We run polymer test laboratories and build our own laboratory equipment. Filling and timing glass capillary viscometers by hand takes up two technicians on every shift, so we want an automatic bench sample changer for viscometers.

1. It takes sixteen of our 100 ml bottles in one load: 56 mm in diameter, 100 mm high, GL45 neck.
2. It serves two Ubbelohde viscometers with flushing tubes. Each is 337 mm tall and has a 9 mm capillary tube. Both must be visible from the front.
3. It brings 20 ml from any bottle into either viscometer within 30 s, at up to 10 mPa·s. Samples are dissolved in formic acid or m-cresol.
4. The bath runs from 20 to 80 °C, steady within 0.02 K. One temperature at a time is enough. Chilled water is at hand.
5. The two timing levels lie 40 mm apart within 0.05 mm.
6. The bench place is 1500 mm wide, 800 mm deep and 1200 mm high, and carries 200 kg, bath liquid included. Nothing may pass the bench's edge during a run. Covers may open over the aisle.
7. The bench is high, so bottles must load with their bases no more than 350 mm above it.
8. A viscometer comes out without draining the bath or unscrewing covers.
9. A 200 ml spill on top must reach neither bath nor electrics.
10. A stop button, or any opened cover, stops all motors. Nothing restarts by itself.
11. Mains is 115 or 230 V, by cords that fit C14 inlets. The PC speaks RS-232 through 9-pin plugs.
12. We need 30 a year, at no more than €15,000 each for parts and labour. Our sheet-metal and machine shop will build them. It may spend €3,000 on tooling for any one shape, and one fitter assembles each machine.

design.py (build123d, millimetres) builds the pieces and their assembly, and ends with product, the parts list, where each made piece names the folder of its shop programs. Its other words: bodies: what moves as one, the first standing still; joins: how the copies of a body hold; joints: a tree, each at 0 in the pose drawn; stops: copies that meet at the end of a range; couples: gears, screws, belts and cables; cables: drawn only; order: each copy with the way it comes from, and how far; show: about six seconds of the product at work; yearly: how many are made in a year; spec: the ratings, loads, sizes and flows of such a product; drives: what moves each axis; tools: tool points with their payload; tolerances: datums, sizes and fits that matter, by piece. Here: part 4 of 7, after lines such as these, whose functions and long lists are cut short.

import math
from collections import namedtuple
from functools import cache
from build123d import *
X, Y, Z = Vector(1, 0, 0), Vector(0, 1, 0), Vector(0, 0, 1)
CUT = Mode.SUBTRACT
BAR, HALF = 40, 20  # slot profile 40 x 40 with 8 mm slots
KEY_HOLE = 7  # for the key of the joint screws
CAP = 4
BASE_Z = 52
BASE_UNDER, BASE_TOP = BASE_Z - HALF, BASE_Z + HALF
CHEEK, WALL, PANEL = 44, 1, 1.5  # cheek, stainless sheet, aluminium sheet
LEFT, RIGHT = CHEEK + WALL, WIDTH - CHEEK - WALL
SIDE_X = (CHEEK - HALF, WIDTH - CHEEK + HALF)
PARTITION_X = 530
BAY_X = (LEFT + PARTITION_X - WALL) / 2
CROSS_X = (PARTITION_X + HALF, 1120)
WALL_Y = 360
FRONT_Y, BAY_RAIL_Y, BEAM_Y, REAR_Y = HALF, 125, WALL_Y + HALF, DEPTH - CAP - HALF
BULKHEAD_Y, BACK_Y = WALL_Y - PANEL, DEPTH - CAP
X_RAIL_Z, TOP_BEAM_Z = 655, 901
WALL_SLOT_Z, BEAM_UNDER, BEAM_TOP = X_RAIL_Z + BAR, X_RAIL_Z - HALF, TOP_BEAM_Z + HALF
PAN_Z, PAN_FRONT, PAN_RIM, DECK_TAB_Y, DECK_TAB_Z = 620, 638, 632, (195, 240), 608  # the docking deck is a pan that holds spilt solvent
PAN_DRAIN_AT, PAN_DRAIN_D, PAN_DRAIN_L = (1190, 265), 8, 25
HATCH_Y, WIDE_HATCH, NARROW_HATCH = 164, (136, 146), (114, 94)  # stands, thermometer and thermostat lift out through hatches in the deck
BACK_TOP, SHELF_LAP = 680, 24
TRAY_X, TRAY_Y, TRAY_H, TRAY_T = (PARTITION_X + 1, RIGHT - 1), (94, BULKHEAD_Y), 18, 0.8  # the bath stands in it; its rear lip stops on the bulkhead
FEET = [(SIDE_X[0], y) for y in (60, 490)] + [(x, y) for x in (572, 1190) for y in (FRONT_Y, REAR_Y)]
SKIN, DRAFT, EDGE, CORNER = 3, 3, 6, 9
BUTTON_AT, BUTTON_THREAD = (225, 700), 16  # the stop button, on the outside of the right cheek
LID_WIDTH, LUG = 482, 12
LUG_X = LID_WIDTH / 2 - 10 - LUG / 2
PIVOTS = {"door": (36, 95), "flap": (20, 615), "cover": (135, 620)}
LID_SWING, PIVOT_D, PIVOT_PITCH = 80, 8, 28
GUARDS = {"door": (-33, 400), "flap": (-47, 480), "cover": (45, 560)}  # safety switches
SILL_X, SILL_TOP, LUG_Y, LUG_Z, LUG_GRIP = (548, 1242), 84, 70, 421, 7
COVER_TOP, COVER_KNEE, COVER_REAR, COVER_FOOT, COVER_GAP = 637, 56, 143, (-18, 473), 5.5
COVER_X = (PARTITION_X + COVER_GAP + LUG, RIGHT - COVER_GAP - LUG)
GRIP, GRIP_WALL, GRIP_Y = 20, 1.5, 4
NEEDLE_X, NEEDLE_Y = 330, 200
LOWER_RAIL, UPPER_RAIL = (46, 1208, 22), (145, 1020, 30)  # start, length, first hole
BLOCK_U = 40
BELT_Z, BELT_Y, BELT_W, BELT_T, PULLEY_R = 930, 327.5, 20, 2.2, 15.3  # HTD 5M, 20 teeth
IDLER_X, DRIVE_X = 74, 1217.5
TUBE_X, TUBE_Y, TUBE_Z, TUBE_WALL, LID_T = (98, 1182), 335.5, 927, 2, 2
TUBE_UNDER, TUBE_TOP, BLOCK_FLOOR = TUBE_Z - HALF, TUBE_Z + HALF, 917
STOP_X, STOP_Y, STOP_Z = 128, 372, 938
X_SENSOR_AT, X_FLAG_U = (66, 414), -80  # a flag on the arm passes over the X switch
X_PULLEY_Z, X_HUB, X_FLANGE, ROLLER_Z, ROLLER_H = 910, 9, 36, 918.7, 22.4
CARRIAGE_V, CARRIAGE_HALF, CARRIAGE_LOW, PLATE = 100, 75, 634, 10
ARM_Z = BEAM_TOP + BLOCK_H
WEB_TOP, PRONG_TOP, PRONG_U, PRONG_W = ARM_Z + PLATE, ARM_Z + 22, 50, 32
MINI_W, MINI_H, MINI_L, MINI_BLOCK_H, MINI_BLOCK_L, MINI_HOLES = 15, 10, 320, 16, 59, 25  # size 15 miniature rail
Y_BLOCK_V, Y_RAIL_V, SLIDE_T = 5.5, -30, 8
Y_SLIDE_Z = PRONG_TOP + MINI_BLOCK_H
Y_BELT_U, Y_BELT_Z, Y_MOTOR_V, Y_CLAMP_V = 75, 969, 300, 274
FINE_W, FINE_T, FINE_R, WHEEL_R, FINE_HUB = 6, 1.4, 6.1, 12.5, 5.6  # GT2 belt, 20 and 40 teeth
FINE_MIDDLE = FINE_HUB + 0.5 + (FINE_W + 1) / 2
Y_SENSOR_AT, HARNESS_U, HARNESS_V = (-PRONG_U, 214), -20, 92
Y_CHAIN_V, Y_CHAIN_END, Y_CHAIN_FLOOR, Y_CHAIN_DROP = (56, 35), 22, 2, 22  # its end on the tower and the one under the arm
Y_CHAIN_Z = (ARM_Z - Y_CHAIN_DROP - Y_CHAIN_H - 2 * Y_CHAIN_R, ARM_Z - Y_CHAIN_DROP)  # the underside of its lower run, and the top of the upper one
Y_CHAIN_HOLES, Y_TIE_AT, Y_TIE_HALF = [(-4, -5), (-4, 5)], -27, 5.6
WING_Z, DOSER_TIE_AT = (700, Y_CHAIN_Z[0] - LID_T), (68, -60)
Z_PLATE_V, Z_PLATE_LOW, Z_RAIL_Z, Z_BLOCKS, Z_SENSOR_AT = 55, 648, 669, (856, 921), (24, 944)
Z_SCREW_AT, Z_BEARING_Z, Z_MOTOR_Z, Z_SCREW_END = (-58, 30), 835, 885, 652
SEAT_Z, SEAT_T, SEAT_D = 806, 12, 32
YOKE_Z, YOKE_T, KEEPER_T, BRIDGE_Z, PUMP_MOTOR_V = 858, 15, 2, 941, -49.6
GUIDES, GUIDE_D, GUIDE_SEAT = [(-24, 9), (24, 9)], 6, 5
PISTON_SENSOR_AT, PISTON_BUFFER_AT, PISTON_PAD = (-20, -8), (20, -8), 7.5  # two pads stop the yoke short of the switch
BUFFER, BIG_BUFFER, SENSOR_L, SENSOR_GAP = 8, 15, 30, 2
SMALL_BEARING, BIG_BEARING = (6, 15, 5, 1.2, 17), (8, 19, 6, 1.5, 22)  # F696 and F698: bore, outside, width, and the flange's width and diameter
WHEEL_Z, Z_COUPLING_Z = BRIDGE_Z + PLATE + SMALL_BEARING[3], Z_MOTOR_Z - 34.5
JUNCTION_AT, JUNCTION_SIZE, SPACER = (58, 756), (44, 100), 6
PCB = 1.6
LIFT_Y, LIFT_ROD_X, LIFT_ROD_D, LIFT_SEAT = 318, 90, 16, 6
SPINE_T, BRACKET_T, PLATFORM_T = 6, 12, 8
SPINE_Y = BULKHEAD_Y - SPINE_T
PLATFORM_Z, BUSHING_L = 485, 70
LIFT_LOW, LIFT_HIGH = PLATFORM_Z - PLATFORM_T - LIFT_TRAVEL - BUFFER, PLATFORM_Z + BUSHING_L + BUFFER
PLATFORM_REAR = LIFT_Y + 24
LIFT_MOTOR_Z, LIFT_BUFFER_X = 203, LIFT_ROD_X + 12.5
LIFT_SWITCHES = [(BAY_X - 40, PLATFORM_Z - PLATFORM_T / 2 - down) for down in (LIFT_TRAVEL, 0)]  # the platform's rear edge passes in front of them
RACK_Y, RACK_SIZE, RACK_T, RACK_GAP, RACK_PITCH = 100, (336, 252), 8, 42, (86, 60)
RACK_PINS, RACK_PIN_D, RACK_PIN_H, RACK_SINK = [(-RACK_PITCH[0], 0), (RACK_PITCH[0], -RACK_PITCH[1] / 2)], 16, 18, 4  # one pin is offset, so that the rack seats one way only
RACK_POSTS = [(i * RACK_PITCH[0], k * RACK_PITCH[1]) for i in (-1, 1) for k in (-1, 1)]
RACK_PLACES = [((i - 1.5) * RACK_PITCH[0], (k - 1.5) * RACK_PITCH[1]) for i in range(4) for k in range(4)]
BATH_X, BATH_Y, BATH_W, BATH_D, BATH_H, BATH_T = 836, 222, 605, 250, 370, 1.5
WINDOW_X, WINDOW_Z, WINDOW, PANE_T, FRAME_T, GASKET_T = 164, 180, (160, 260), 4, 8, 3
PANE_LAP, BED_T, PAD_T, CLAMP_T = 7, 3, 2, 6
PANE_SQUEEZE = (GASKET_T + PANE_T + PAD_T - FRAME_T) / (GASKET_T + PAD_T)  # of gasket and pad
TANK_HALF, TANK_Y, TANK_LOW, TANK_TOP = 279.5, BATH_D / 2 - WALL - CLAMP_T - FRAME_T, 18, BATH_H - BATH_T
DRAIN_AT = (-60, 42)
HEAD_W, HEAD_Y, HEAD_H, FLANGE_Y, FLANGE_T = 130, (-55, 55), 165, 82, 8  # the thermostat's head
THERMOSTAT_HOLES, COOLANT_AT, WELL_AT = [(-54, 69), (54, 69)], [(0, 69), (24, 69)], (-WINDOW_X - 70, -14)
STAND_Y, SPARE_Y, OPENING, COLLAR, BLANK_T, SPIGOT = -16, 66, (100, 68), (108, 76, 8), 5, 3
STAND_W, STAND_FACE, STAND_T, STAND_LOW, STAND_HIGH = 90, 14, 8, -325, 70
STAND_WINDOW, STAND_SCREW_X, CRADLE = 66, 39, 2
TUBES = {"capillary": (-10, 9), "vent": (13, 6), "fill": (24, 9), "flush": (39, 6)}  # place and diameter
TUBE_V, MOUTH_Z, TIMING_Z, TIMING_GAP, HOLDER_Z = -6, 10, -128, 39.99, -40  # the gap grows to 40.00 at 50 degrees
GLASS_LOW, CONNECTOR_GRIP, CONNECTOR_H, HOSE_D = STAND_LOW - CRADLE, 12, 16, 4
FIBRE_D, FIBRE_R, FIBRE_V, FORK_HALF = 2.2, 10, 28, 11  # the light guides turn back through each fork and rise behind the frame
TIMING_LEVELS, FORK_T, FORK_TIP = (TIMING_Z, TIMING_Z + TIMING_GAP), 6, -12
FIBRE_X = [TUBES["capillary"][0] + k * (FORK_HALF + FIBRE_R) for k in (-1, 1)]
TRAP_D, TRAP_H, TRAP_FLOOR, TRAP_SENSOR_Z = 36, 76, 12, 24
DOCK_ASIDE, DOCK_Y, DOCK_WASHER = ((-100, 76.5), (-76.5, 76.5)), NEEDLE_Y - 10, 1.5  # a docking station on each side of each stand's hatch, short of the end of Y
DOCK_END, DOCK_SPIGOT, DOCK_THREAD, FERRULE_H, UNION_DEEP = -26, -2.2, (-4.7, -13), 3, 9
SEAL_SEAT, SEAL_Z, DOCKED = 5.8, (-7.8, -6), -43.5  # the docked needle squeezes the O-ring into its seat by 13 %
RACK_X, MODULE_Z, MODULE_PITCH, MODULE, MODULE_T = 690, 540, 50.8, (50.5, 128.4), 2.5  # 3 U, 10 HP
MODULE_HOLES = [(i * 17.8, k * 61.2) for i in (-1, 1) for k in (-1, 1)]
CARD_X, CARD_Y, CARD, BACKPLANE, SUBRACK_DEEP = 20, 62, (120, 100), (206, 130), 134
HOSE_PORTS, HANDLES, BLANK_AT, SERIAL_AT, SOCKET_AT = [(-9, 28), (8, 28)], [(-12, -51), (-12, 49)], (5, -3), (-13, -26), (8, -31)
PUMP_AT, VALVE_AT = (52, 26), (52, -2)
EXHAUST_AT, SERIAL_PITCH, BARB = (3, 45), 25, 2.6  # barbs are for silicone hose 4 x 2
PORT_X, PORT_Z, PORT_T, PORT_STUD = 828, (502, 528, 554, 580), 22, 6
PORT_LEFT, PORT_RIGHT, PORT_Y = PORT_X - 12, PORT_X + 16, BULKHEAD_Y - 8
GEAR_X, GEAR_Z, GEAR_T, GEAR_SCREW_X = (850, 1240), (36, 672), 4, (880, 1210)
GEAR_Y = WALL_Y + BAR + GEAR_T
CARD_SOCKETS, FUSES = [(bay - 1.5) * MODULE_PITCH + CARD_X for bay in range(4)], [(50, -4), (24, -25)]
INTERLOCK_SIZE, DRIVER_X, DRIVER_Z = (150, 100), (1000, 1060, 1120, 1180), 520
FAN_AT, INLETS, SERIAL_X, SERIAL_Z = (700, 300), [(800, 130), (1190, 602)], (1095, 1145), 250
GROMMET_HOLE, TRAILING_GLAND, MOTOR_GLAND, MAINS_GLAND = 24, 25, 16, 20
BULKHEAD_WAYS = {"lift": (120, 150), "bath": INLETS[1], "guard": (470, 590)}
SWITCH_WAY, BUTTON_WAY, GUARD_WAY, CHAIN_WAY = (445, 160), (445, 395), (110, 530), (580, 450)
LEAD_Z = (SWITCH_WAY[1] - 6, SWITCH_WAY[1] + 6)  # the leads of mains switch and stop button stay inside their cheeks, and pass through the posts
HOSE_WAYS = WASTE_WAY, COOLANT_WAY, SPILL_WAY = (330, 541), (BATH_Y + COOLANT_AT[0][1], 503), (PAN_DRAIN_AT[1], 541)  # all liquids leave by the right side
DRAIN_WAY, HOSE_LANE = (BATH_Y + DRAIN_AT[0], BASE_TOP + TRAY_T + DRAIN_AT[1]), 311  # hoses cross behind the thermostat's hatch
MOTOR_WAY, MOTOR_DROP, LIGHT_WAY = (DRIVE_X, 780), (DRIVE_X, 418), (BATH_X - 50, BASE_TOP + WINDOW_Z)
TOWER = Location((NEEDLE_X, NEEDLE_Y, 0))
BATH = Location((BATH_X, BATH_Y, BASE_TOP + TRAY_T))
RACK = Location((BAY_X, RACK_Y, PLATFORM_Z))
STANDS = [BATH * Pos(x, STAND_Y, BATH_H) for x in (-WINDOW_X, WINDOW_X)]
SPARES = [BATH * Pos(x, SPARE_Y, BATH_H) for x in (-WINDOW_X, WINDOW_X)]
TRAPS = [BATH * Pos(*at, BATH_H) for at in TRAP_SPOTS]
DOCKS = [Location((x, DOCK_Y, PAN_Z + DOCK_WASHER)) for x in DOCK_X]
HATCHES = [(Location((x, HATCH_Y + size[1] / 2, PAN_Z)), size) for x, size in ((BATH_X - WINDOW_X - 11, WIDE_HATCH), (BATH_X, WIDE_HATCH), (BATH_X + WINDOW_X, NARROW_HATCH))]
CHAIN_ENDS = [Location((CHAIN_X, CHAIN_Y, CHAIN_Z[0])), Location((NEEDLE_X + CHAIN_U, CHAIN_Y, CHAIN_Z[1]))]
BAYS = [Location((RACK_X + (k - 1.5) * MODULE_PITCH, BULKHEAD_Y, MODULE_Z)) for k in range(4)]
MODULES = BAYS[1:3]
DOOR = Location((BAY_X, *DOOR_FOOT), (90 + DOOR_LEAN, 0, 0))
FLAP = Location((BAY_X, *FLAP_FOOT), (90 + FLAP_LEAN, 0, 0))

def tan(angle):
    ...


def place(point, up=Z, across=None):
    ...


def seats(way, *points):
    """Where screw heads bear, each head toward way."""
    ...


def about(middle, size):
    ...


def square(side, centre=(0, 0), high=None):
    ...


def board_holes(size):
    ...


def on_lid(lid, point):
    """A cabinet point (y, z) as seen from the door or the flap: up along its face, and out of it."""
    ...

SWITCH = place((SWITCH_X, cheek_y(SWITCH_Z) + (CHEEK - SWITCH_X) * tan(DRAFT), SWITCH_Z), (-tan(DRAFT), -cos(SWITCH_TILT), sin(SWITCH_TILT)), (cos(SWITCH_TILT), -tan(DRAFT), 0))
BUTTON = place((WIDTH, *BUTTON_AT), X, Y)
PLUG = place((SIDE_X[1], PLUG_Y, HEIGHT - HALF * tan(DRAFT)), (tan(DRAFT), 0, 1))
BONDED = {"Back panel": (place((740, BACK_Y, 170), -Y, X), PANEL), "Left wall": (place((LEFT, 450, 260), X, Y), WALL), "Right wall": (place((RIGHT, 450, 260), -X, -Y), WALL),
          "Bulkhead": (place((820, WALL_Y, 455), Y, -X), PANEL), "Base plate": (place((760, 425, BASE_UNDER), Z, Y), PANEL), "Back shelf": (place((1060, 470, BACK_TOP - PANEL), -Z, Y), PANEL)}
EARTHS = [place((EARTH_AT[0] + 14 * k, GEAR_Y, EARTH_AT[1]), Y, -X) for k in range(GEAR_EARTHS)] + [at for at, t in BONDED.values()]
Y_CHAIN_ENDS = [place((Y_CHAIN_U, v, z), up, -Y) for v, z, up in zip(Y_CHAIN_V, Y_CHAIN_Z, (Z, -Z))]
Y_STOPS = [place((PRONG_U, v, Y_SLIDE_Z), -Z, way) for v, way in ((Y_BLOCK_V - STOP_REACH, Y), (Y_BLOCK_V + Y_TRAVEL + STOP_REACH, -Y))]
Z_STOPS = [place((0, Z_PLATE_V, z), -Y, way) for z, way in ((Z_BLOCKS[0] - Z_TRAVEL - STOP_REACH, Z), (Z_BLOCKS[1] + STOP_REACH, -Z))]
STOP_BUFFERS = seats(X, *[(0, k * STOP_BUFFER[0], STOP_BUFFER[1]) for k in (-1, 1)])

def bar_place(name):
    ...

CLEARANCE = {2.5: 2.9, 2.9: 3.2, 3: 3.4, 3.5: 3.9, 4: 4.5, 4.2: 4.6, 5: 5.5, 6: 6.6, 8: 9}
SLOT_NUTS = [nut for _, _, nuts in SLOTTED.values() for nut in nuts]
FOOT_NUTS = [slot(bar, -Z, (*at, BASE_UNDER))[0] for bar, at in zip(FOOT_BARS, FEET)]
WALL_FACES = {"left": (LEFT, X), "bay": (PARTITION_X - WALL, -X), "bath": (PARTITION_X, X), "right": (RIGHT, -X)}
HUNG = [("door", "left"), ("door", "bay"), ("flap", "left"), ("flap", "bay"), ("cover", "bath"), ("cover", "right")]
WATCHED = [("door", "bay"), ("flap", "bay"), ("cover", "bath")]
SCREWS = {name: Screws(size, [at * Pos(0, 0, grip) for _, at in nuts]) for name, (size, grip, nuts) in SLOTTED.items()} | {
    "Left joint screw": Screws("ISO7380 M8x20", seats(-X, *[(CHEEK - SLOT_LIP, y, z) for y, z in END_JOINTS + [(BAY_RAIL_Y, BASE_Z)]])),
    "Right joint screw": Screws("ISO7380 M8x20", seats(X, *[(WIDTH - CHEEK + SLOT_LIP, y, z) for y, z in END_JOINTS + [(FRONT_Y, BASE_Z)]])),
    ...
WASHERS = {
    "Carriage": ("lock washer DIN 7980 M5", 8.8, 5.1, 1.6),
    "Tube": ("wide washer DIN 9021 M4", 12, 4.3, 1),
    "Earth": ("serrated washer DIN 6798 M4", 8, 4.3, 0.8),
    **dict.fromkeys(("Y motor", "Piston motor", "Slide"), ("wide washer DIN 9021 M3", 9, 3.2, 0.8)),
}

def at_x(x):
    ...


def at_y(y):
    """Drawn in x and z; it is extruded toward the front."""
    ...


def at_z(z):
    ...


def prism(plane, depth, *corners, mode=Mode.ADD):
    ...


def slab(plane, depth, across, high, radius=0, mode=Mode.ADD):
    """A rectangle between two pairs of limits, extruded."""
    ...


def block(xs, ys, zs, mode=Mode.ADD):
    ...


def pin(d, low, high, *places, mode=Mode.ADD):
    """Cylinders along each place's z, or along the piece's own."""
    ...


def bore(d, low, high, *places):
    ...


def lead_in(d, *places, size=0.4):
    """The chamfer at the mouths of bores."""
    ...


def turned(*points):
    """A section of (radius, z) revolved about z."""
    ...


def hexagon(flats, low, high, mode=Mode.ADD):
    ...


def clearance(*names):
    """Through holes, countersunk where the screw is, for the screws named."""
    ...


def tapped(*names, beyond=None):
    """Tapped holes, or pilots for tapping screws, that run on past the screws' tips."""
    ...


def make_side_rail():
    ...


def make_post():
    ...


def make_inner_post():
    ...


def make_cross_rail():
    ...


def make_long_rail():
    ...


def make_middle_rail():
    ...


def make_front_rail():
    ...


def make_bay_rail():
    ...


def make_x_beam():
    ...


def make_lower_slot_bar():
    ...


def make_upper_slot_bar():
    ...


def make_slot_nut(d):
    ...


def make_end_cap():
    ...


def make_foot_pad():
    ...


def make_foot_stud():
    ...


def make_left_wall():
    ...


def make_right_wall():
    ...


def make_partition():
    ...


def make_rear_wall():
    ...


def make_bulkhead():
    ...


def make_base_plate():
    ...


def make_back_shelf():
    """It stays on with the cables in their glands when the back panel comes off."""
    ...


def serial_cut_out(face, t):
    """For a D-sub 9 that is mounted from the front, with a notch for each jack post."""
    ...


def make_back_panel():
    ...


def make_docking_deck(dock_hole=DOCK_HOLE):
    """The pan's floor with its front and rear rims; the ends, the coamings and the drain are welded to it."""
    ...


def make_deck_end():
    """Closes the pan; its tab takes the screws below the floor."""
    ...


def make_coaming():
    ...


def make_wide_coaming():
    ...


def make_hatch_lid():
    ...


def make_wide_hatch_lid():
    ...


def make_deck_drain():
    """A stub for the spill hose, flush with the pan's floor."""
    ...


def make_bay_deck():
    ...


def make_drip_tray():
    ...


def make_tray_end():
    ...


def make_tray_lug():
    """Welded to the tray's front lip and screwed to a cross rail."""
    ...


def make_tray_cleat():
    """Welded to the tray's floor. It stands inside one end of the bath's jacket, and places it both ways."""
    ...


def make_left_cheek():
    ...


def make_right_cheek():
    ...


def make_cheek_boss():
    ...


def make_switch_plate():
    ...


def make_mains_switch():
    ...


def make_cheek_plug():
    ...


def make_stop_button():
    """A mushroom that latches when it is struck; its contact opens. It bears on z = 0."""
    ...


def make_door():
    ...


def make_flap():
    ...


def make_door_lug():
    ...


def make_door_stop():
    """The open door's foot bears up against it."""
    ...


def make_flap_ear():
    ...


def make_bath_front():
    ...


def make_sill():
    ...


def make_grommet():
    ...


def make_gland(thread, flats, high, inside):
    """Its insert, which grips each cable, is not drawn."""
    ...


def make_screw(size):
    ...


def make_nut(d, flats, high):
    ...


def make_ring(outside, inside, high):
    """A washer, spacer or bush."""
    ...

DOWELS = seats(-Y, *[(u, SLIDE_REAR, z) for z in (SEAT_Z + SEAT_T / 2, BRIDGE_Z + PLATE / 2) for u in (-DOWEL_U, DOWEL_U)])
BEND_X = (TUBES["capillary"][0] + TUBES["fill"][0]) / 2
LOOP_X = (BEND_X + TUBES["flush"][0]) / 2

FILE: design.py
def make_light_fork():
    """One piece carries both timing levels, so their distance is that of its two reamed bores. The measuring bulb stands in its window."""
    (x, d), root, (low, high) = TUBES["capillary"], TUBE_V + FIBRE_R + 2, TIMING_LEVELS
    back = at_y(STAND_FACE)
    with BuildPart() as part:
        slab(back, STAND_FACE - root, about(0, STAND_W), (low - FORK_T / 2, high + FORK_T / 2), 1)
        slab(back, STAND_FACE - root, about(0, STAND_WINDOW), (low + FORK_T / 2, high - FORK_T / 2), 6, CUT)
        for z in TIMING_LEVELS:
            block(about(x, 2 * FORK_HALF), (FORK_TIP, root), about(z, FORK_T))
            block(about(x, d + 0.6), (FORK_TIP, TUBE_V + d / 2 + 0.3), about(z, FORK_T), CUT)
            bore(FIBRE_D, -FORK_HALF, FORK_HALF, place((x, TUBE_V, z), X))  # the two light guides' ends, in line
            bore(FIBRE_D, root - STAND_FACE, 0, *seats(Y, *[(u, STAND_FACE, z) for u in FIBRE_X]))  # each is gripped again behind its bend
        tapped("Fork screw", beyond=STAND_T)
    return part.part


def make_light_barrier():
    with BuildPart() as part:
        slab(at_z(STAND_HIGH), 42, about(0, STAND_W), (-8, 37), 2)
        clearance("Stand head screw")
        bore(8, 0, 40, *SCREWS["Stand head screw"].seats)
        pin(14, 0, 12, place((0, 37, STAND_HIGH + 21), Y))
    return part.part


HOSE_COMB = (-21, 0, 21)


def make_hose_comb():
    with BuildPart() as part:
        slab(at_z(STAND_HIGH + 22), 12, about(0, 60), (-20, -8), 1)
        for x in HOSE_COMB:
            slab(at_z(STAND_HIGH + 22), 12, about(x, 4.4), (-30, -12), 2.1, CUT)
    return part.part


def make_viscometer():
    """Ubbelohde viscometer with a flushing tube; it stands on z = 0. Of its bores only the four mouths are drawn."""
    (cx, _), (vx, vd), (fx, _), (wx, wd) = TUBES.values()
    top, bend, bulb = MOUTH_Z - GLASS_LOW, 40, TIMING_Z + TIMING_GAP / 2 - GLASS_LOW
    middle, loop = BEND_X, LOOP_X - BEND_X
    with BuildPart() as part:
        for x, ds in ((cx, (9, 19)), (fx, (9, 23))):
            pin(ds[0], bend, top, (x, 0))
            with Locations((x, 0, 68 + (x == cx) * 6)):
                Cylinder(ds[1] / 2, 20)
                with Locations((0, 0, 14), Location((0, 0, -14), (180, 0, 0))):
                    Cone(ds[1] / 2, 4.4, 8)
        with Locations((cx, 0, bulb)):
            Sphere(14)
        with Locations((cx, 0, bulb + 36)):
            Sphere(8)
        for x, z, radius, d in ((middle, bend, (fx - cx) / 2, 8.6), (middle + loop, loop + wd / 2, loop, wd)):
            with BuildSketch(at_z(z)), Locations((x + radius, 0)):
                Circle(d / 2)
            revolve(axis=Axis((x, 0, z), Y), revolution_arc=180)
        pin(wd, loop + wd / 2, top, (wx, 0))
        pin(wd, loop + wd / 2, bend - (fx - cx) / 2, (middle, 0))
        pin(vd, 98, top, (vx, 0))
        pin(vd - 1, 0, vx - cx, place((cx, 0, 102), X))
        for x, d in TUBES.values():
            bore(d - 3, top - 40, top, (x, 0))
    return part.part


def make_tube_connector(d):
    """It is pushed tight over a glass tube's mouth, at z = 0, and grips a 4 mm hose."""
    r, glass, hose = d / 2 + 1.5, d / 2 - 0.04, HOSE_D / 2
    with BuildPart() as part:
        turned((glass + 0.5, -CONNECTOR_GRIP), (r, -CONNECTOR_GRIP), (r, 3), (3.5, 9), (3.5, CONNECTOR_H), (hose, CONNECTOR_H), (hose, 5), (1, 5), (1, 0), (glass, 0), (glass, 1 - CONNECTOR_GRIP))
    return part.part


# ---------------------------------------------------------------- docking stations
HOSE_SEAT, CONE_R = HOSE_D / 2 + 0.05, 3.6  # the hose's socket, and the mouth of the 60 degree cone that the ferrule seals in
CONE_H = (CONE_R - HOSE_SEAT) / tan(30)


def make_dock_body():
    with BuildPart() as part:
        turned((4, 3), (11.5, 3), (12, 2.5), (12, 0), (7.05, 0), (7.05, DOCK_SPIGOT), (5.9, DOCK_SPIGOT), (5.9, DOCK_THREAD[0]), (7, DOCK_THREAD[0]), (7, DOCK_THREAD[1]), (6, -14),
               (4.2, -14), (4.2, -16), (5, -16), (5, DOCK_END + 0.7), (4.3, DOCK_END),
               (CONE_R, DOCK_END), (HOSE_SEAT, DOCK_END + CONE_H), (HOSE_SEAT, DOCK_END + 7), (1.7, DOCK_END + 7), (1.7, SEAL_Z[0]), (SEAL_SEAT / 2, SEAL_Z[0]), (SEAL_SEAT / 2, SEAL_Z[1]), (4, SEAL_Z[1]))
    return part.part


def make_dock_funnel():
    """Guide nut, 10 across flats."""
    with BuildPart() as part:
        hexagon(10, 4, 11)
        turned((0, 4), (3.4, 4), (3.4, 2.5), (4, 2.5), (4, -3), (3.3, -3.7), (3.3, -6), (0, -6))
        bore(3.4, -6, 11)
        lead_in(3.4, (0, 0, 11), size=2.6)
    return part.part

def make_ferrule():
    """The union nut drives its cone into the dock, where it closes on the hose."""
    with BuildPart() as part:
        turned((HOSE_D / 2, -FERRULE_H), (CONE_R, -FERRULE_H), (CONE_R, 0), (CONE_R - 2.2 * tan(30), 2.2), (HOSE_D / 2, 2.2))
    return part.part


def make_union_nut():
    with BuildPart() as part:
        turned((5, 0), (7.5, 0), (7.5, -13), (5, -17), (HOSE_SEAT, -17), (HOSE_SEAT, -UNION_DEEP), (5, -UNION_DEEP))
        with BuildSketch(at_z(-12)), PolarLocations(7.7, 12):
            Circle(0.8)
        extrude(amount=12, mode=CUT)
    return part.part


# ---------------------------------------------------------------- pump modules and electrics
def module_panel():
    slab(at_y(0), MODULE_T, about(0, MODULE[0]), about(0, MODULE[1]), 1)
    clearance("Module screw")


def on_panel(*points):
    return seats(-Y, *[(x, -MODULE_T, z) for x, z in points])


def make_blank_panel():
    with BuildPart() as part:
        module_panel()
    return part.part


MODULE_SERIAL = place((SERIAL_AT[0], -MODULE_T, SERIAL_AT[1]), -Y, Z)


def make_module_front():
    with BuildPart() as part:
        module_panel()
        clearance("Card front screw")
        serial_cut_out(Plane(MODULE_SERIAL), MODULE_T)
        for d, points in ((CLEARANCE[6], [*HOSE_PORTS, EXHAUST_AT]), (5, HANDLES), (12.2, [SOCKET_AT]), (12.5, [BLANK_AT])):
            bore(d, -MODULE_T, 0, *on_panel(*points))
    return part.part


def board(size, holes, d, pegs=(), peg_d=2.85):
    """A bare board with its screw holes, and those that take the pegs of its larger parts."""
    with BuildPart() as part:
        slab(at_z(0), PCB, about(0, size[0]), about(0, size[1]))
        bore(d, 0, PCB, *holes)
        if pegs:
            bore(peg_d, 0, PCB, *pegs)
    return part.part


CARD_PLACE = Location(Plane((CARD_X + PCB, CARD_Y, 0), -Y, -X))
CARD_HOLES = [tuple((CARD_PLACE.inverse() * s).position)[:2] for s in SCREWS["Card screw"].seats]


CARD_PEGS, SOCKET_PEGS = [(2.8 - CARD[0] / 2, y) for y in about(0, 33)], about(0, 34.8)


def make_pump_board():
    return board(CARD, CARD_HOLES, 2.7, CARD_PEGS)


def make_card_plug():
    """DIN 41612 type B/3, male, on the card's rear edge."""
    edge = -CARD[0] / 2
    with BuildPart() as part:
        block((edge, edge + 5.5), about(0, 38.6), (PCB, PCB + 6))
        block((edge - 7.5, edge + 3), about(0, 31.4), (PCB, PCB + 8))
        block((edge - 7.5, edge - 0.3), about(0, 29.4), about(PCB + 4, 6), CUT)
        pin(2.8, 0, PCB, *CARD_PEGS)
    return part.part


def make_card_socket():
    """DIN 41612 type B/3, female."""
    with BuildPart() as part:
        block(about(0, 8), about(0, 39.6), (0, 4.3))
        block(about(0, 5.8), about(0, 29.2), (4.3, 11.5))
        chamfer(part.faces().sort_by(Axis.Z)[-1].edges(), 0.5)
        pin(2.8, -PCB, 0, *[(0, y) for y in SOCKET_PEGS])
    return part.part


def make_backplane():
    return board(BACKPLANE, board_holes(BACKPLANE), 2.7, [(x - 4, y) for x in CARD_SOCKETS for y in SOCKET_PEGS])


def make_interlock_board():
    return board(INTERLOCK_SIZE, board_holes(INTERLOCK_SIZE), 3.2, FUSES, 2.7)


def make_junction_board():
    return board(JUNCTION_SIZE, board_holes(JUNCTION_SIZE), 3.2)


def make_card_holder():
    with BuildPart() as part:
        block((-9, 0), (0, 12), about(0, 8))
        bore(2.5, -4.5, 0, place((-5, 0, 0), -Y))
        bore(2.5, -5.5, 0, place((0, 8, 0), X))
    return part.part


def make_air_pump():
    with BuildPart() as part:
        block((-20, 0), about(0, 32), about(0, 26))
        pin(19, 0, 26, place((-10.5, 16, 0), Y))
        pin(BARB, 0, 7, *seats(-Y, (-10, -16, -6), (-10, -16, 6)))
        bore(2.5, -6, 0, *seats(X, (0, -12, 0), (0, 12, 0)))
    return part.part


VALVE_BARBS = {"capillary": (-19, -3.5), "vent": (-12, -3.5), "suction": (-5, -3.5), "exhaust": (-15.5, 3.5), "outlet": (-8.5, 3.5)}


def make_air_valve():
    """Two 3/2 valves. Switched on, they join the capillary to the pump's suction and shut the vent tube; at rest both tubes are open to the exhaust gallery,
    which the pump's outlet joins too. No port is open to the electrics bay."""
    with BuildPart() as part:
        block((-24, 0), about(0, 32), about(0, 15))
        pin(BARB, 0, 7, *seats(-Y, *[(x, -16, z) for x, z in VALVE_BARBS.values()]))
        bore(2.5, -6, 0, *seats(X, (0, -12, 0), (0, 12, 0)))
    return part.part


def union(thread):
    """A compression union for a 4 mm hose, on a stud M6; its ferrule is not drawn."""
    hexagon(13, 0, 4)
    turned((0, 12), (4, 12), (5.5, 10.5), (5.5, 4), (3, 4), (3, -thread), (0, -thread))
    bore(HOSE_D, 4, 12)


def make_hose_port():
    with BuildPart() as part:
        union(8)
        turned((0, -8), (1.1, -8), (1.1, -10), (BARB / 2, -10), (1.1, -14), (0, -14))
        bore(1.6, -14, 4)
    return part.part


def make_waste_port():
    with BuildPart() as part:
        union(PORT_STUD)
        bore(2.5, -PORT_STUD, 4)
    return part.part


def make_module_handle():
    with BuildPart() as part:
        prism(at_x(-6.5), 13, (-4, 0), (4, 0), (4, 14, 1), (-7, 14, 1), (-7, 11), (1, 11, 2), (1, 3, 1), (-4, 3))
        turned((0, 0), (2.5, 0), (2.5, -MODULE_T), (2.85, -MODULE_T), (2.1, -MODULE_T - 3), (0, -MODULE_T - 3))
    return part.part


def make_blanking_plug():
    with BuildPart() as part:
        turned((0, 1.2), (7.5, 1.2, 1), (7.5, 0), (6.25, 0), (6.25, -MODULE_T), (6.6, -MODULE_T), (5.8, -6), (5, -6), (5, 0), (0, 0))
    return part.part


def make_sensor_socket():
    with BuildPart() as part:
        turned((0, 4), (6, 4), (6, 9), (7.5, 9), (7.5, 3), (9, 3), (9, 0), (6, 0), (6, -14), (0, -14))
    return part.part


def make_sensor_plug():
    with BuildPart() as part:
        turned((0, 4), (6, 4), (6, 9), (9, 9), (9, 20), (6.5, 22), (6.5, 34), (4, 38), (0, 38))
    return part.part


def make_serial_socket():
    """D-sub 9; its flange lies on the panel's face, z = 0."""
    with BuildPart() as part:
        slab(at_z(0), 1, about(0, 31), about(0, 12.5), 1)
        prism(at_z(1), 6, (-8.4, 4, 2), (-7, -4, 2), (7, -4, 2), (8.4, 4, 2))
        slab(at_z(-9), 9, about(0, 19.2), about(0, 10.6), 2)
        bore(3.1, 0, 1, *[(x, 0) for x in about(0, SERIAL_PITCH)])
    return part.part


def make_jack_post():
    with BuildPart() as part:
        hexagon(4.8, 0, 5)
        pin(3, -8, 0)
        bore(2.3, 1, 5)  # 4-40 UNC, for the plug's screw
    return part.part


def make_mains_inlet():
    with BuildPart() as part:
        slab(at_z(-6), 6, about(0, 48), about(0, 35), 4)
        slab(at_z(-32), 35, about(0, 27), about(0, 31), 2)
        prism(at_z(-13), 16, (-12, -13), (12, -13), (12, -2), (7, 3), (-7, 3), (-12, -2), mode=CUT)
        for x, y in ((-7, -7), (7, -7), (0, -3)):
            block(about(x, 2), about(y, 4), (-13, 0))
        bore(3, -6, 0, (-20, 0), (20, 0))
    return part.part


def make_subrack():
    wide, high = 2 * MODULE_PITCH, MODULE[1] / 2 + 2
    with BuildPart() as part:
        for k in (-1, 1):
            block((k * wide, k * (wide + 2)), (0, SUBRACK_DEEP), (-high, high))
            block((k * wide, k * (wide + 16)), (0, 5), (-high, high))
            for y in (0, SUBRACK_DEEP - 12):
                block((-wide, wide), (y, y + 12), (k * 56, k * high))
            for bay in range(4):
                x = (bay - 1.5) * MODULE_PITCH + CARD_X + PCB / 2
                block(about(x, 6), (12, SUBRACK_DEEP - 12), (k * 48.5, k * 58))
                block(about(x, 6), (0, SUBRACK_DEEP), (k * 56, k * 58))
                block(about(x, 2), (0, SUBRACK_DEEP), (k * 48, k * 50.2), CUT)
        bore(2.5, -9, 0, *seats(-Y, *[((bay - 1.5) * MODULE_PITCH + x, 0, z) for bay in range(4) for x, z in MODULE_HOLES]))
        bore(2.5, -9, 0, *seats(Y, *[(x, SUBRACK_DEEP, z) for x, z in board_holes(BACKPLANE)]))
        bore(4, -5, 0, *seats(-Y, *[(x, 0, z) for x, z in square(224, high=90)]))
    return part.part


WASTE_PORTS = seats(-Y, *[(PORT_X, BULKHEAD_Y - PORT_T, z) for z in PORT_Z]) + seats(X, *[(PORT_RIGHT, PORT_Y, z) for z in PORT_Z])


def make_port_block():
    """Each front port is drilled through to one in the side, so that no liquid passes the bulkhead."""
    with BuildPart() as part:
        slab(at_y(BULKHEAD_Y), PORT_T, (PORT_LEFT, PORT_RIGHT), (PORT_Z[0] - 24, PORT_Z[-1] + 24), 3)
        bore(6, -PORT_STUD - 3, 0, *WASTE_PORTS)
        bore(3, BULKHEAD_Y - PORT_T - PORT_Y - 3, 0, *WASTE_PORTS[:4])
        bore(2.5, PORT_X - PORT_RIGHT, 0, *WASTE_PORTS[4:])
        tapped("Port block screw")
    return part.part


def make_gear_plate():
    with BuildPart() as part:
        slab(at_y(GEAR_Y), GEAR_T, GEAR_X, GEAR_Z, 6)
        slab(at_y(GEAR_Y), GEAR_T, (880, 960), (420, 620), 12, CUT)
        slab(at_y(GEAR_Y), GEAR_T, (1150, 1225), (592, 636), 12, CUT)
        clearance("Gear plate screw")
        tapped("Supply screw", "Controller screw", "Driver screw", "Lift driver screw", "Contactor screw", "Interlock screw", "Earth screw")
    return part.part


def terminals(xs, zs, y, count):
    """A row of screw terminals on a unit's face."""
    block(xs, (y, y + 10), zs)
    bore(3, -3, 0, *seats(Y, *[(xs[0] + (k + 0.5) * (xs[1] - xs[0]) / count, y + 10, sum(zs) / 2) for k in range(count)]))


def make_supply():
    with BuildPart() as part:
        block(about(0, 115), (0, 30), (-92, 107.5))
        block(about(0, 115), (0, 8), (-107.5, -92))
        terminals((-43, 43), (-106, -93), 8, 9)
        for k in range(8):
            block(about(0, 80), (29, 30), about(-60 + 20 * k, 6), CUT)
        block(about(0, 139), (0, 4), about(0, 170))
        bore(CLEARANCE[4], -4, 0, *seats(Y, *[(x, 4, z) for x, z in square(127, high=150)]))
    return part.part


def make_controller():
    with BuildPart() as part:
        block(about(0, 204), (0, 4), about(0, 20))
        block(about(0, 180), (0, 40), about(0, 100))
        block(about(0, 180), (40, 62), about(0, 56))
        for k in (-1, 1):
            terminals((-84, 84), about(k * 40, 12), 40, 24)
        bore(CLEARANCE[4], -4, 0, *seats(Y, (-96, 4, 0), (96, 4, 0)))
    return part.part


def make_driver():
    with BuildPart() as part:
        block(about(0, 34), (0, 4), about(0, 124))
        block(about(0, 34), (0, 66), about(0, 100))
        block((-4, 8), (66, 76), (-46, -4))
        block((-4, 8), (66, 76), (14, 46))
        for k in range(5):
            block((-17, -11), about(12 + 11 * k, 6), about(0, 100), CUT)
        bore(CLEARANCE[4], -4, 0, *seats(Y, (0, 4, -56), (0, 4, 56)))
    return part.part


def make_x_driver():
    """It closes the loop: beside the motor's plug stands one for the encoder's six cores."""
    with BuildPart() as part:
        add(make_driver())
        block((-4, 8), (66, 76), (-3, 13))
    return part.part


def make_lift_driver():
    with BuildPart() as part:
        block(about(0, 42), (0, 4), about(0, 96))
        block(about(0, 42), (0, 20), about(0, 72))
        for k in (-1, 1):
            terminals((-18, 18), about(k * 28, 12), 20, 6)
        bore(CLEARANCE[4], -4, 0, *seats(Y, (0, 4, -42), (0, 4, 42)))
    return part.part


def make_contactor():
    """It cuts the thermostat's mains at a stop."""
    with BuildPart() as part:
        block(about(0, 84), (0, 4), about(0, 45))
        block(about(0, 58), (0, 60), about(0, 45))
        bore(CLEARANCE[4], -4, 0, *seats(Y, (-36, 4, 0), (36, 4, 0)))
    return part.part


def make_earth_lug():
    with BuildPart() as part:
        pin(9, 0, 1)
        block(about(0, 5), (-18, -3), (0, 1))
        block(about(0, 5), (-18, -9), (0, 4))
        bore(4.3, 0, 1)
    return part.part


def make_fan():
    with BuildPart() as part:
        slab(at_z(-25), 25, about(0, 120), about(0, 120), 6)
        bore(116, -25, 0)
        pin(44, -23, 0)
        with PolarLocations(0, 4, 45):
            block((20, 60), about(0, 4), (-3, 0))
        with PolarLocations(38, 7), Locations(Location((0, 0, -14), (35, 0, 0))):
            Box(36, 22, 1.2)
        bore(4, -25, 0, *square(105))
    return part.part


# ---------------------------------------------------------------- where the copies stand
OVER = Rot(180, 0, 0)


def within(frames, *places):
    return [frame * at for frame in frames for at in places]


def tower(*places):
    return within([TOWER], *places)


def screw_places(name):
    return within(SCREWS[name].frames, *SCREWS[name].seats)


def under_heads(name, depth):
    """Places on the axes of screws, some way under their heads and facing their tips."""
    return [at * Pos(0, 0, -depth) * OVER for at in screw_places(name)]


def on_wall(face, y, z):
    x, way = WALL_FACES[face]
    return place((x, y, z), way, Y)


def paired(at, low, high):
    """Two flanged bearings, one in each end of a bore."""
    return [Pos(*at, low) * OVER, Pos(*at, high)]


def facing_rear(x, y, z):
    return place((x, y, z), Y, -X)


def facing_front(x, y, z):
    return place((x, y, z), -Y, X)


LIDS = {"door": DOOR, "flap": FLAP}
OPENS = {"door": 1, "flap": -1, "cover": -1}  # the way each turns about x
LIFT_AT = (BAY_X, LIFT_Y)
BRACKETS = [Pos(*LIFT_AT, LIFT_LOW), Location((*LIFT_AT, LIFT_HIGH), (0, 180, 0))]
BACKPLANE_PLACE = facing_front(RACK_X, WALL_Y + SUBRACK_DEEP + PCB, MODULE_Z)
BATH_SIDES = [BATH, BATH * Rot(0, 0, 180)]
WINDOWS = within(BATH_SIDES, *[facing_front(k * WINDOW_X, -TANK_Y, WINDOW_Z) for k in (-1, 1)])
DRAIN = BATH * place((TANK_HALF, *DRAIN_AT), X, Y)
DRAIN_PORT, MAINS_WAY = place((RIGHT + WALL, *DRAIN_WAY), X, Y), place((LEFT, *SWITCH_WAY), X)
WELL = BATH * Pos(*WELL_AT, BATH_H)
TRAP_SENSORS = within(TRAPS, facing_front(0, TRAP_D / 2 + 1, TRAP_SENSOR_Z))
PIVOT_KINDS = {"Pivot": ("door", "cover"), "Flap pivot": ("flap",)}
SERIAL_SOCKETS = [(at, MODULE_T) for at in within(MODULES, MODULE_SERIAL)] + [(facing_rear(x, BACK_Y + PANEL, SERIAL_Z), PANEL) for x in SERIAL_X]  # each with its panel's thickness
LOWER_TRACK, UPPER_TRACK = facing_front(LOWER_RAIL[0], WALL_Y, X_RAIL_Z), Pos(UPPER_RAIL[0], BEAM_Y, BEAM_TOP)
X_MOTOR, LIFT_MOTOR = Pos(DRIVE_X, BELT_Y, TUBE_UNDER), Pos(*LIFT_AT, LIFT_MOTOR_Z)
STEPPERS = tower(Pos(Y_BELT_U, Y_MOTOR_V, ARM_Z), Pos(*Z_SCREW_AT, Z_MOTOR_Z) * OVER, Pos(0, PUMP_MOTOR_V, BRIDGE_Z))
SMALL_BEARINGS = paired((IDLER_X, BELT_Y), ROLLER_Z, ROLLER_Z + ROLLER_H) + tower(*paired(Z_SCREW_AT, Z_BEARING_Z, Z_BEARING_Z + PLATE), *paired((0, 0), BRIDGE_Z, BRIDGE_Z + PLATE))
BIG_BEARINGS = paired(LIFT_AT, LIFT_LOW - BRACKET_T, LIFT_LOW) + [BRACKETS[1]]
SENSOR_OUT, Z_SENSOR_OUT = BUFFER - SENSOR_GAP, MINI_BLOCK_H - 4 - SENSOR_GAP  # the Z switch senses the head of a bridge screw
# Each proximity switch: its face, and how far behind the face its lock nut ends. All but the piston's are passed sideways, so that an overrun can't reach them.
SENSORS = [(Pos(*X_SENSOR_AT, ARM_Z - SENSOR_GAP), ARM_Z - SENSOR_GAP - BEAM_TOP - 6), (TOWER * Pos(*Y_SENSOR_AT, WEB_TOP + 17), 17),
           (TOWER * facing_front(Z_SENSOR_AT[0], Z_PLATE_V - Z_SENSOR_OUT, Z_SENSOR_AT[1]), Z_SENSOR_OUT + PLATE + 4), (TOWER * Pos(*PISTON_SENSOR_AT, BRIDGE_Z - SENSOR_OUT) * OVER, SENSOR_OUT + PLATE + 4),
           *[(facing_front(x, PLATFORM_REAR + SENSOR_GAP, z), SPINE_Y - PLATFORM_REAR - SENSOR_GAP) for x, z in LIFT_SWITCHES]]
Y_SPACER_H = 5.5
SMALL_SEAT, BIG_SEAT = (size[2] - size[3] for size in (SMALL_BEARING, BIG_BEARING))

PLACES = {name: screw_places(name) for name in SCREWS} | {
    **{f"{name} washer": screw_places(f"{name} screw") for name in WASHERS},
    **{f"{name} screw": within(screw_places(f"{name} screw"), Pos(0, 0, t)) for name, (*_, t) in WASHERS.items()},
    **{name: [bar_place(f"{name}-{k}") for k in (1, 2)] for name in ("Side rail", "Post", "Inner post", "Cross rail", "Long rail")},
    "Slot nut": [at for _, at in SLOT_NUTS],
    "Foot slot nut": [at for _, at in FOOT_NUTS],
    "Foot pad": [Pos(*at) for at in FEET],
    "Foot stud": [Pos(*at) for at in FEET],
    "Foot lock nut": [Pos(*at, BASE_UNDER - 4) for at in FEET],
    "End cap": [at for x in SIDE_X for at in (facing_front(x, CAP, BASE_Z), facing_rear(x, BACK_Y, BASE_Z))],
    "Grommet": [*[facing_front(x, WALL_Y, z) for x, z in (*BULKHEAD_WAYS.values(), MOTOR_WAY)], place((PARTITION_X - WALL, *GUARD_WAY), X), *seats(-X, *[(RIGHT + WALL, *at) for at in (*HOSE_WAYS, BUTTON_WAY)])],
    "Tray end": [Pos(TRAY_X[0]), Pos(TRAY_X[1] - TRAY_T)],
    "Tray lug": [Pos(x) for x in CROSS_X],
    "Tray cleat": BATH_SIDES,
    "Deck end": [Pos(PARTITION_X), Pos(RIGHT - WALL)],
    **dict.fromkeys(("Wide coaming", "Wide hatch lid"), [at for at, size in HATCHES if size == WIDE_HATCH]),
    **dict.fromkeys(("Coaming", "Hatch lid"), [at for at, size in HATCHES if size == NARROW_HATCH]),
    "Lead sleeve": [facing_rear(SIDE_X[0], WALL_Y, z) for z in LEAD_Z] + [facing_rear(SIDE_X[1], WALL_Y, LEAD_Z[1])],
    "Cheek boss": under_heads("Cheek screw", WALL),
    "Door lug": [DOOR * Pos(k * LUG_X) for k in (-1, 1)],
    "Flap ear": [FLAP * Pos(k * LUG_X) for k in (-1, 1)],
    "Front lug": [Pos(PARTITION_X, 0, LUG_Z), Location((RIGHT, 0, LUG_Z), (0, 180, 0))],
    "Front glass": [Pos(BATH_X + k * WINDOW_X) for k in (-1, 1)],
    "Cover end": [Pos(COVER_X[0] - LUG), Pos(COVER_X[1])],
    "Grip cap": [place((x, GRIP_Y, COVER_FOOT[1] - GRIP / 2), way, Y) for x, way in zip(COVER_X, (-X, X))],
    "Clinch nut": under_heads("Grip screw", GRIP + WALL) + under_heads("Tower cover screw", WALL + PANEL) + under_heads("Front lug screw", LUG_GRIP + WALL)
                  + under_heads("Panel screw", 2 * PANEL) + [at * Pos(0, 0, -t) * OVER for at, t in BONDED.values()] + under_heads("Thermostat screw", FLANGE_T + BATH_T),
    **{f"{kind} housing": [on_wall(face, *PIVOTS[lid]) for lid, face in HUNG if lid in lids] for kind, lids in PIVOT_KINDS.items()},
    **{f"{kind} shaft": [on_wall(face, *PIVOTS[lid]) * Rot(0, 0, LID_SWING * (WALL_FACES[face][1].X != OPENS[lid])) for lid, face in HUNG if lid in lids] for kind, lids in PIVOT_KINDS.items()},
    "Lid buffer": under_heads("Lid stop screw", WALL),
    "Guard switch": [on_wall(face, *GUARDS[lid]) for lid, face in WATCHED],
    "Guard magnet": [at * Pos(LUG_X, on_lid(at, GUARDS[lid])[0]) for lid, at in LIDS.items()],
    # axes
    "X block": [*[facing_front(NEEDLE_X + k * BLOCK_U, WALL_Y, X_RAIL_Z) for k in (-1, 1)], Pos(NEEDLE_X + BLOCK_U, BEAM_Y, BEAM_TOP)],
    "X buffer": [place((STOP_X, STOP_Y, STOP_Z), X), place((TUBE_X[1], STOP_Y, STOP_Z), -X)],
    "Idler shim": [Pos(IDLER_X, BELT_Y, z) for z in (BLOCK_FLOOR, ROLLER_Z + ROLLER_H + SMALL_BEARING[3])],
    "Chain end": CHAIN_ENDS,
    "Y chain end": tower(*Y_CHAIN_ENDS),
    "Y chain spacer": under_heads("Upper Y chain screw", Y_CHAIN_FLOOR),
    "Small cable tie": tower(*within(Y_CHAIN_ENDS, Pos(Y_TIE_AT)), place((*DOSER_TIE_AT, Y_CHAIN_Z[0]), -Z, Y)),
    "Stop block": tower(*Y_STOPS, *Z_STOPS),
    "Mini rail": tower(*[place((k * PRONG_U, Y_RAIL_V, Y_SLIDE_Z), -Z, Y) for k in (-1, 1)]),
    "Mini block": tower(*[place((k * PRONG_U, Y_BLOCK_V, Y_SLIDE_Z), -Z, Y) for k in (-1, 1)], *[place((0, Z_PLATE_V, z), -Y, Z) for z in Z_BLOCKS]),
    "Buffer": tower(*within(Y_STOPS + Z_STOPS, *STOP_BUFFERS), Pos(*PISTON_BUFFER_AT, BRIDGE_Z) * OVER) + within(BRACKETS, Pos(-LIFT_BUFFER_X), Pos(LIFT_BUFFER_X)),
    "Proximity switch": [at for at, _ in SENSORS],
    "Switch lock nut": [at * Pos(0, 0, -back) for at, back in SENSORS],
    "Stepper stator": STEPPERS,
    "Stepper rotor": STEPPERS,
    "Fine pulley": tower(Pos(Y_BELT_U, Y_MOTOR_V, Y_BELT_Z - FINE_MIDDLE), Pos(0, PUMP_MOTOR_V, WHEEL_Z)),
    "Small inner ring": SMALL_BEARINGS,
    "Small outer ring": SMALL_BEARINGS,
    "Bearing spacer": tower(*[Pos(*at, z + SMALL_SEAT) for at, z in ((Z_SCREW_AT, Z_BEARING_Z), ((0, 0), BRIDGE_Z))]),
    "Big inner ring": BIG_BEARINGS,
    "Big outer ring": BIG_BEARINGS,
    "Spindle lock nut": tower(Pos(*Z_SCREW_AT, Z_BEARING_Z + PLATE + SMALL_BEARING[3]), Pos(0, 0, WHEEL_Z + FINE_HUB + FINE_W + 2)),
    "Guide rod": tower(*[Pos(*at, SEAT_Z + SEAT_T - GUIDE_SEAT) for at in GUIDES]),
    "Guide bush": tower(*[Pos(*at, YOKE_Z) for at in GUIDES]),
    "Dowel": tower(*DOWELS),
    "Board spacer": under_heads("Junction screw", PCB) + under_heads("Interlock screw", PCB),
    "Lift bracket": BRACKETS,
    "Lift rod": [Pos(BAY_X + k * LIFT_ROD_X, LIFT_Y, LIFT_LOW - LIFT_SEAT) for k in (-1, 1)],
    "Ball bushing": [Pos(BAY_X + k * LIFT_ROD_X, LIFT_Y, PLATFORM_Z) for k in (-1, 1)],
    "Rack pin": [RACK * Pos(*at) for at in RACK_PINS],
    "Rack post": [RACK * Pos(*at, RACK_T) for at in RACK_POSTS],
    "Sample bottle": [RACK * Pos(*at, RACK_T) for at in RACK_PLACES],
    # bath, stands and docking stations
    "Window frame": WINDOWS,
    "Window gasket": WINDOWS,
    "Pane bed": within(WINDOWS, Pos(0, 0, GASKET_T)),
    "Pane": within(WINDOWS, Pos(0, 0, GASKET_T * (1 - PANE_SQUEEZE))),
    "Pane pad": within(WINDOWS, Pos(0, 0, FRAME_T - PAD_T)),
    "Clamp ring": within(WINDOWS, Pos(0, 0, FRAME_T)),
    "Tank wall": BATH_SIDES,
    "Bath jacket": BATH_SIDES,
    "Blank lid": SPARES,
    "Bow handle": within(SPARES, Pos(0, 0, BLANK_T)),
    **dict.fromkeys(("Stand frame", "Stand foot", "Stand collar", "Tube holder", "Light fork", "Light barrier", "Hose comb"), STANDS),
    "Viscometer": within(STANDS, Pos(0, TUBE_V, GLASS_LOW)),
    **{name: within(STANDS, *[Pos(x, TUBE_V, MOUTH_Z) for x, d in TUBES.values() if d == size]) for name, size in (("Wide connector", 9), ("Narrow connector", 6))},
    "Trap holder": TRAPS,
    "Trap bottle": within(TRAPS, Location((0, 0, TRAP_FLOOR), 90)),
    "Trap sensor": TRAP_SENSORS,
    "Trap sensor nut": within(TRAP_SENSORS, Pos(0, 0, -10)),
    "Dock body": DOCKS,
    "Dock funnel": DOCKS,
    "Dock seal": within(DOCKS, Pos(0, 0, sum(SEAL_Z) / 2)),
    "Dock washer": within(DOCKS, Pos(0, 0, -DOCK_WASHER)),
    "Dock nut": within(DOCKS, Pos(0, 0, -DOCK_WASHER - WALL - 7)),
    "Ferrule": within(DOCKS, Pos(0, 0, DOCK_END)),
    "Union nut": within(DOCKS, Pos(0, 0, DOCK_END - FERRULE_H + UNION_DEEP)),
    # electrics
    "Blank panel": [BAYS[0], BAYS[3]],
    "Module front": MODULES,
    **dict.fromkeys(("Pump board", "Card plug"), within(MODULES, CARD_PLACE)),
    "Card socket": [BACKPLANE_PLACE * Pos(x - 4, 0, PCB) for x in CARD_SOCKETS],
    "Card holder": within(MODULES, Pos(CARD_X, 0, -43), Pos(CARD_X, 0, 43)),
    "Air pump": within(MODULES, Pos(CARD_X, *PUMP_AT)),
    "Air valve": within(MODULES, Pos(CARD_X, *VALVE_AT)),
    "Hose port": within(MODULES, *on_panel(*HOSE_PORTS, EXHAUST_AT)),
    "Port nut": within(MODULES, *[facing_rear(x, 0, z) for x, z in (*HOSE_PORTS, EXHAUST_AT)]),
    "Waste port": WASTE_PORTS,
    "Module handle": within(MODULES, *[facing_front(x, -MODULE_T, z) for x, z in HANDLES]),
    "Blanking plug": within(MODULES, *on_panel(BLANK_AT)),
    "Sensor socket": within(MODULES, *on_panel(SOCKET_AT)),
    "Socket nut": within(MODULES, facing_rear(SOCKET_AT[0], 0, SOCKET_AT[1])),
    "Sensor plug": within(MODULES, *on_panel(SOCKET_AT)),
    "Serial socket": [at for at, _ in SERIAL_SOCKETS],
    "Jack post": [at * Pos(x, 0, 1) for at, _ in SERIAL_SOCKETS for x in about(0, SERIAL_PITCH)],
    "Jack nut": [at * Location((x, 0, -t), (180, 0, 30)) for at, t in SERIAL_SOCKETS for x in about(0, SERIAL_PITCH)],
    "Mains inlet": [facing_rear(x, BACK_Y, z) for x, z in INLETS],
    "Stepper driver": [Pos(x, GEAR_Y, DRIVER_Z) for x in DRIVER_X[:-1]],
    "Earth lug": EARTHS,
}


def placed(name, piece):
    return [at * piece for at in PLACES[name]]


def screws(name):
    return placed(name, make_screw(SCREWS[name].size))

def washers(name):
    return placed(f"{name} washer", make_ring(*WASHERS[name][1:]))


if __name__ == "__main__":
    assembly = Compound(children=[
        *placed("Side rail", make_side_rail()),  # Side rail
        *placed("Post", make_post()),  # Post
        *placed("Inner post", make_inner_post()),  # Inner post
        *placed("Cross rail", make_cross_rail()),  # Cross rail
        *placed("Long rail", make_long_rail()),  # Long rail
        bar_place("Middle rail-1") * make_middle_rail(),  # Middle rail-1
        bar_place("Front rail-1") * make_front_rail(),  # Front rail-1
        bar_place("Bay rail-1") * make_bay_rail(),  # Bay rail-1
        bar_place("X beam-1") * make_x_beam(),  # X beam-1
        LOWER_TRACK * make_lower_slot_bar(),  # Lower slot bar-1
        UPPER_TRACK * make_upper_slot_bar(),  # Upper slot bar-1
        *placed("Slot nut", make_slot_nut(5)),  # Slot nut
        *placed("Foot slot nut", make_slot_nut(8)),  # Foot slot nut
        *placed("Foot pad", make_foot_pad()),  # Foot pad
        *placed("Foot stud", make_foot_stud()),  # Foot stud
        *placed("Foot lock nut", make_nut(8, 13, 4)),  # Foot lock nut
        *placed("End cap", make_end_cap()),  # End cap
        Location() * make_left_wall(),  # Left wall-1
        Location() * make_right_wall(),  # Right wall-1
        Location() * make_partition(),  # Partition-1
        Location() * make_rear_wall(),  # Rear wall-1
        Location() * make_bulkhead(),  # Bulkhead-1
        Location() * make_base_plate(),  # Base plate-1
        Location() * make_back_shelf(),  # Back shelf-1
        Location() * make_back_panel(),  # Back panel-1
        Location() * make_docking_deck(),  # Docking deck-1
        Location() * make_bay_deck(),  # Bay deck-1
        *placed("Deck end", make_deck_end()),  # Deck end
        Pos(*PAN_DRAIN_AT, PAN_Z) * make_deck_drain(),  # Deck drain-1
        *placed("Wide coaming", make_wide_coaming()),  # Wide coaming
        *placed("Coaming", make_coaming()),  # Coaming
        *placed("Wide hatch lid", make_wide_hatch_lid()),  # Wide hatch lid
        *placed("Hatch lid", make_hatch_lid()),  # Hatch lid
        Location() * make_drip_tray(),  # Drip tray-1
        *placed("Tray end", make_tray_end()),  # Tray end
        *placed("Tray lug", make_tray_lug()),  # Tray lug
        *placed("Tray cleat", make_tray_cleat()),  # Tray cleat
        *placed("Grommet", make_grommet()),  # Grommet
        *placed("Lead sleeve", make_ring(KEY_HOLE + 0.08, 5.4, BAR)),  # Lead sleeve
        MAINS_WAY * make_gland(MAINS_GLAND, 24, 26, 13),  # Mains gland-1
        MAINS_WAY * Pos(0, 0, -WALL - 6) * make_nut(MAINS_GLAND, 26, 6),  # Mains gland nut-1
        Pos(*CHAIN_WAY, BACK_TOP - PANEL) * OVER * make_gland(TRAILING_GLAND, 30, 28, 18),  # Trailing gland-1
        Pos(*CHAIN_WAY, BACK_TOP) * make_nut(TRAILING_GLAND, 32, 6),  # Trailing gland nut-1
        Pos(*MOTOR_DROP, BACK_TOP) * make_gland(MOTOR_GLAND, 19, 25, 6),  # Motor gland-1
        Pos(*MOTOR_DROP, BACK_TOP - PANEL - 5) * make_nut(MOTOR_GLAND, 22, 5),  # Motor gland nut-1
        Location() * make_left_cheek(),  # Left cheek-1
        Location() * make_right_cheek(),  # Right cheek-1
        *placed("Cheek boss", make_cheek_boss()),  # Cheek boss
        SWITCH * make_switch_plate(),  # Switch plate-1
        SWITCH * make_mains_switch(),  # Mains switch-1
        PLUG * make_cheek_plug(),  # Cheek plug-1
        BUTTON * make_stop_button(),  # Stop button-1
        BUTTON * Pos(0, 0, -SKIN - 4) * make_nut(BUTTON_THREAD, 19, 4),  # Stop button nut-1
        DOOR * make_door(),  # Door-1
        *placed("Door lug", make_door_lug()),  # Door lug
        FLAP * make_flap(),  # Flap-1
        *placed("Flap ear", make_flap_ear()),  # Flap ear
        Location() * make_door_stop(),  # Door stop-1
        Location() * make_bath_front(),  # Bath front-1
        Location() * make_sill(),  # Sill-1
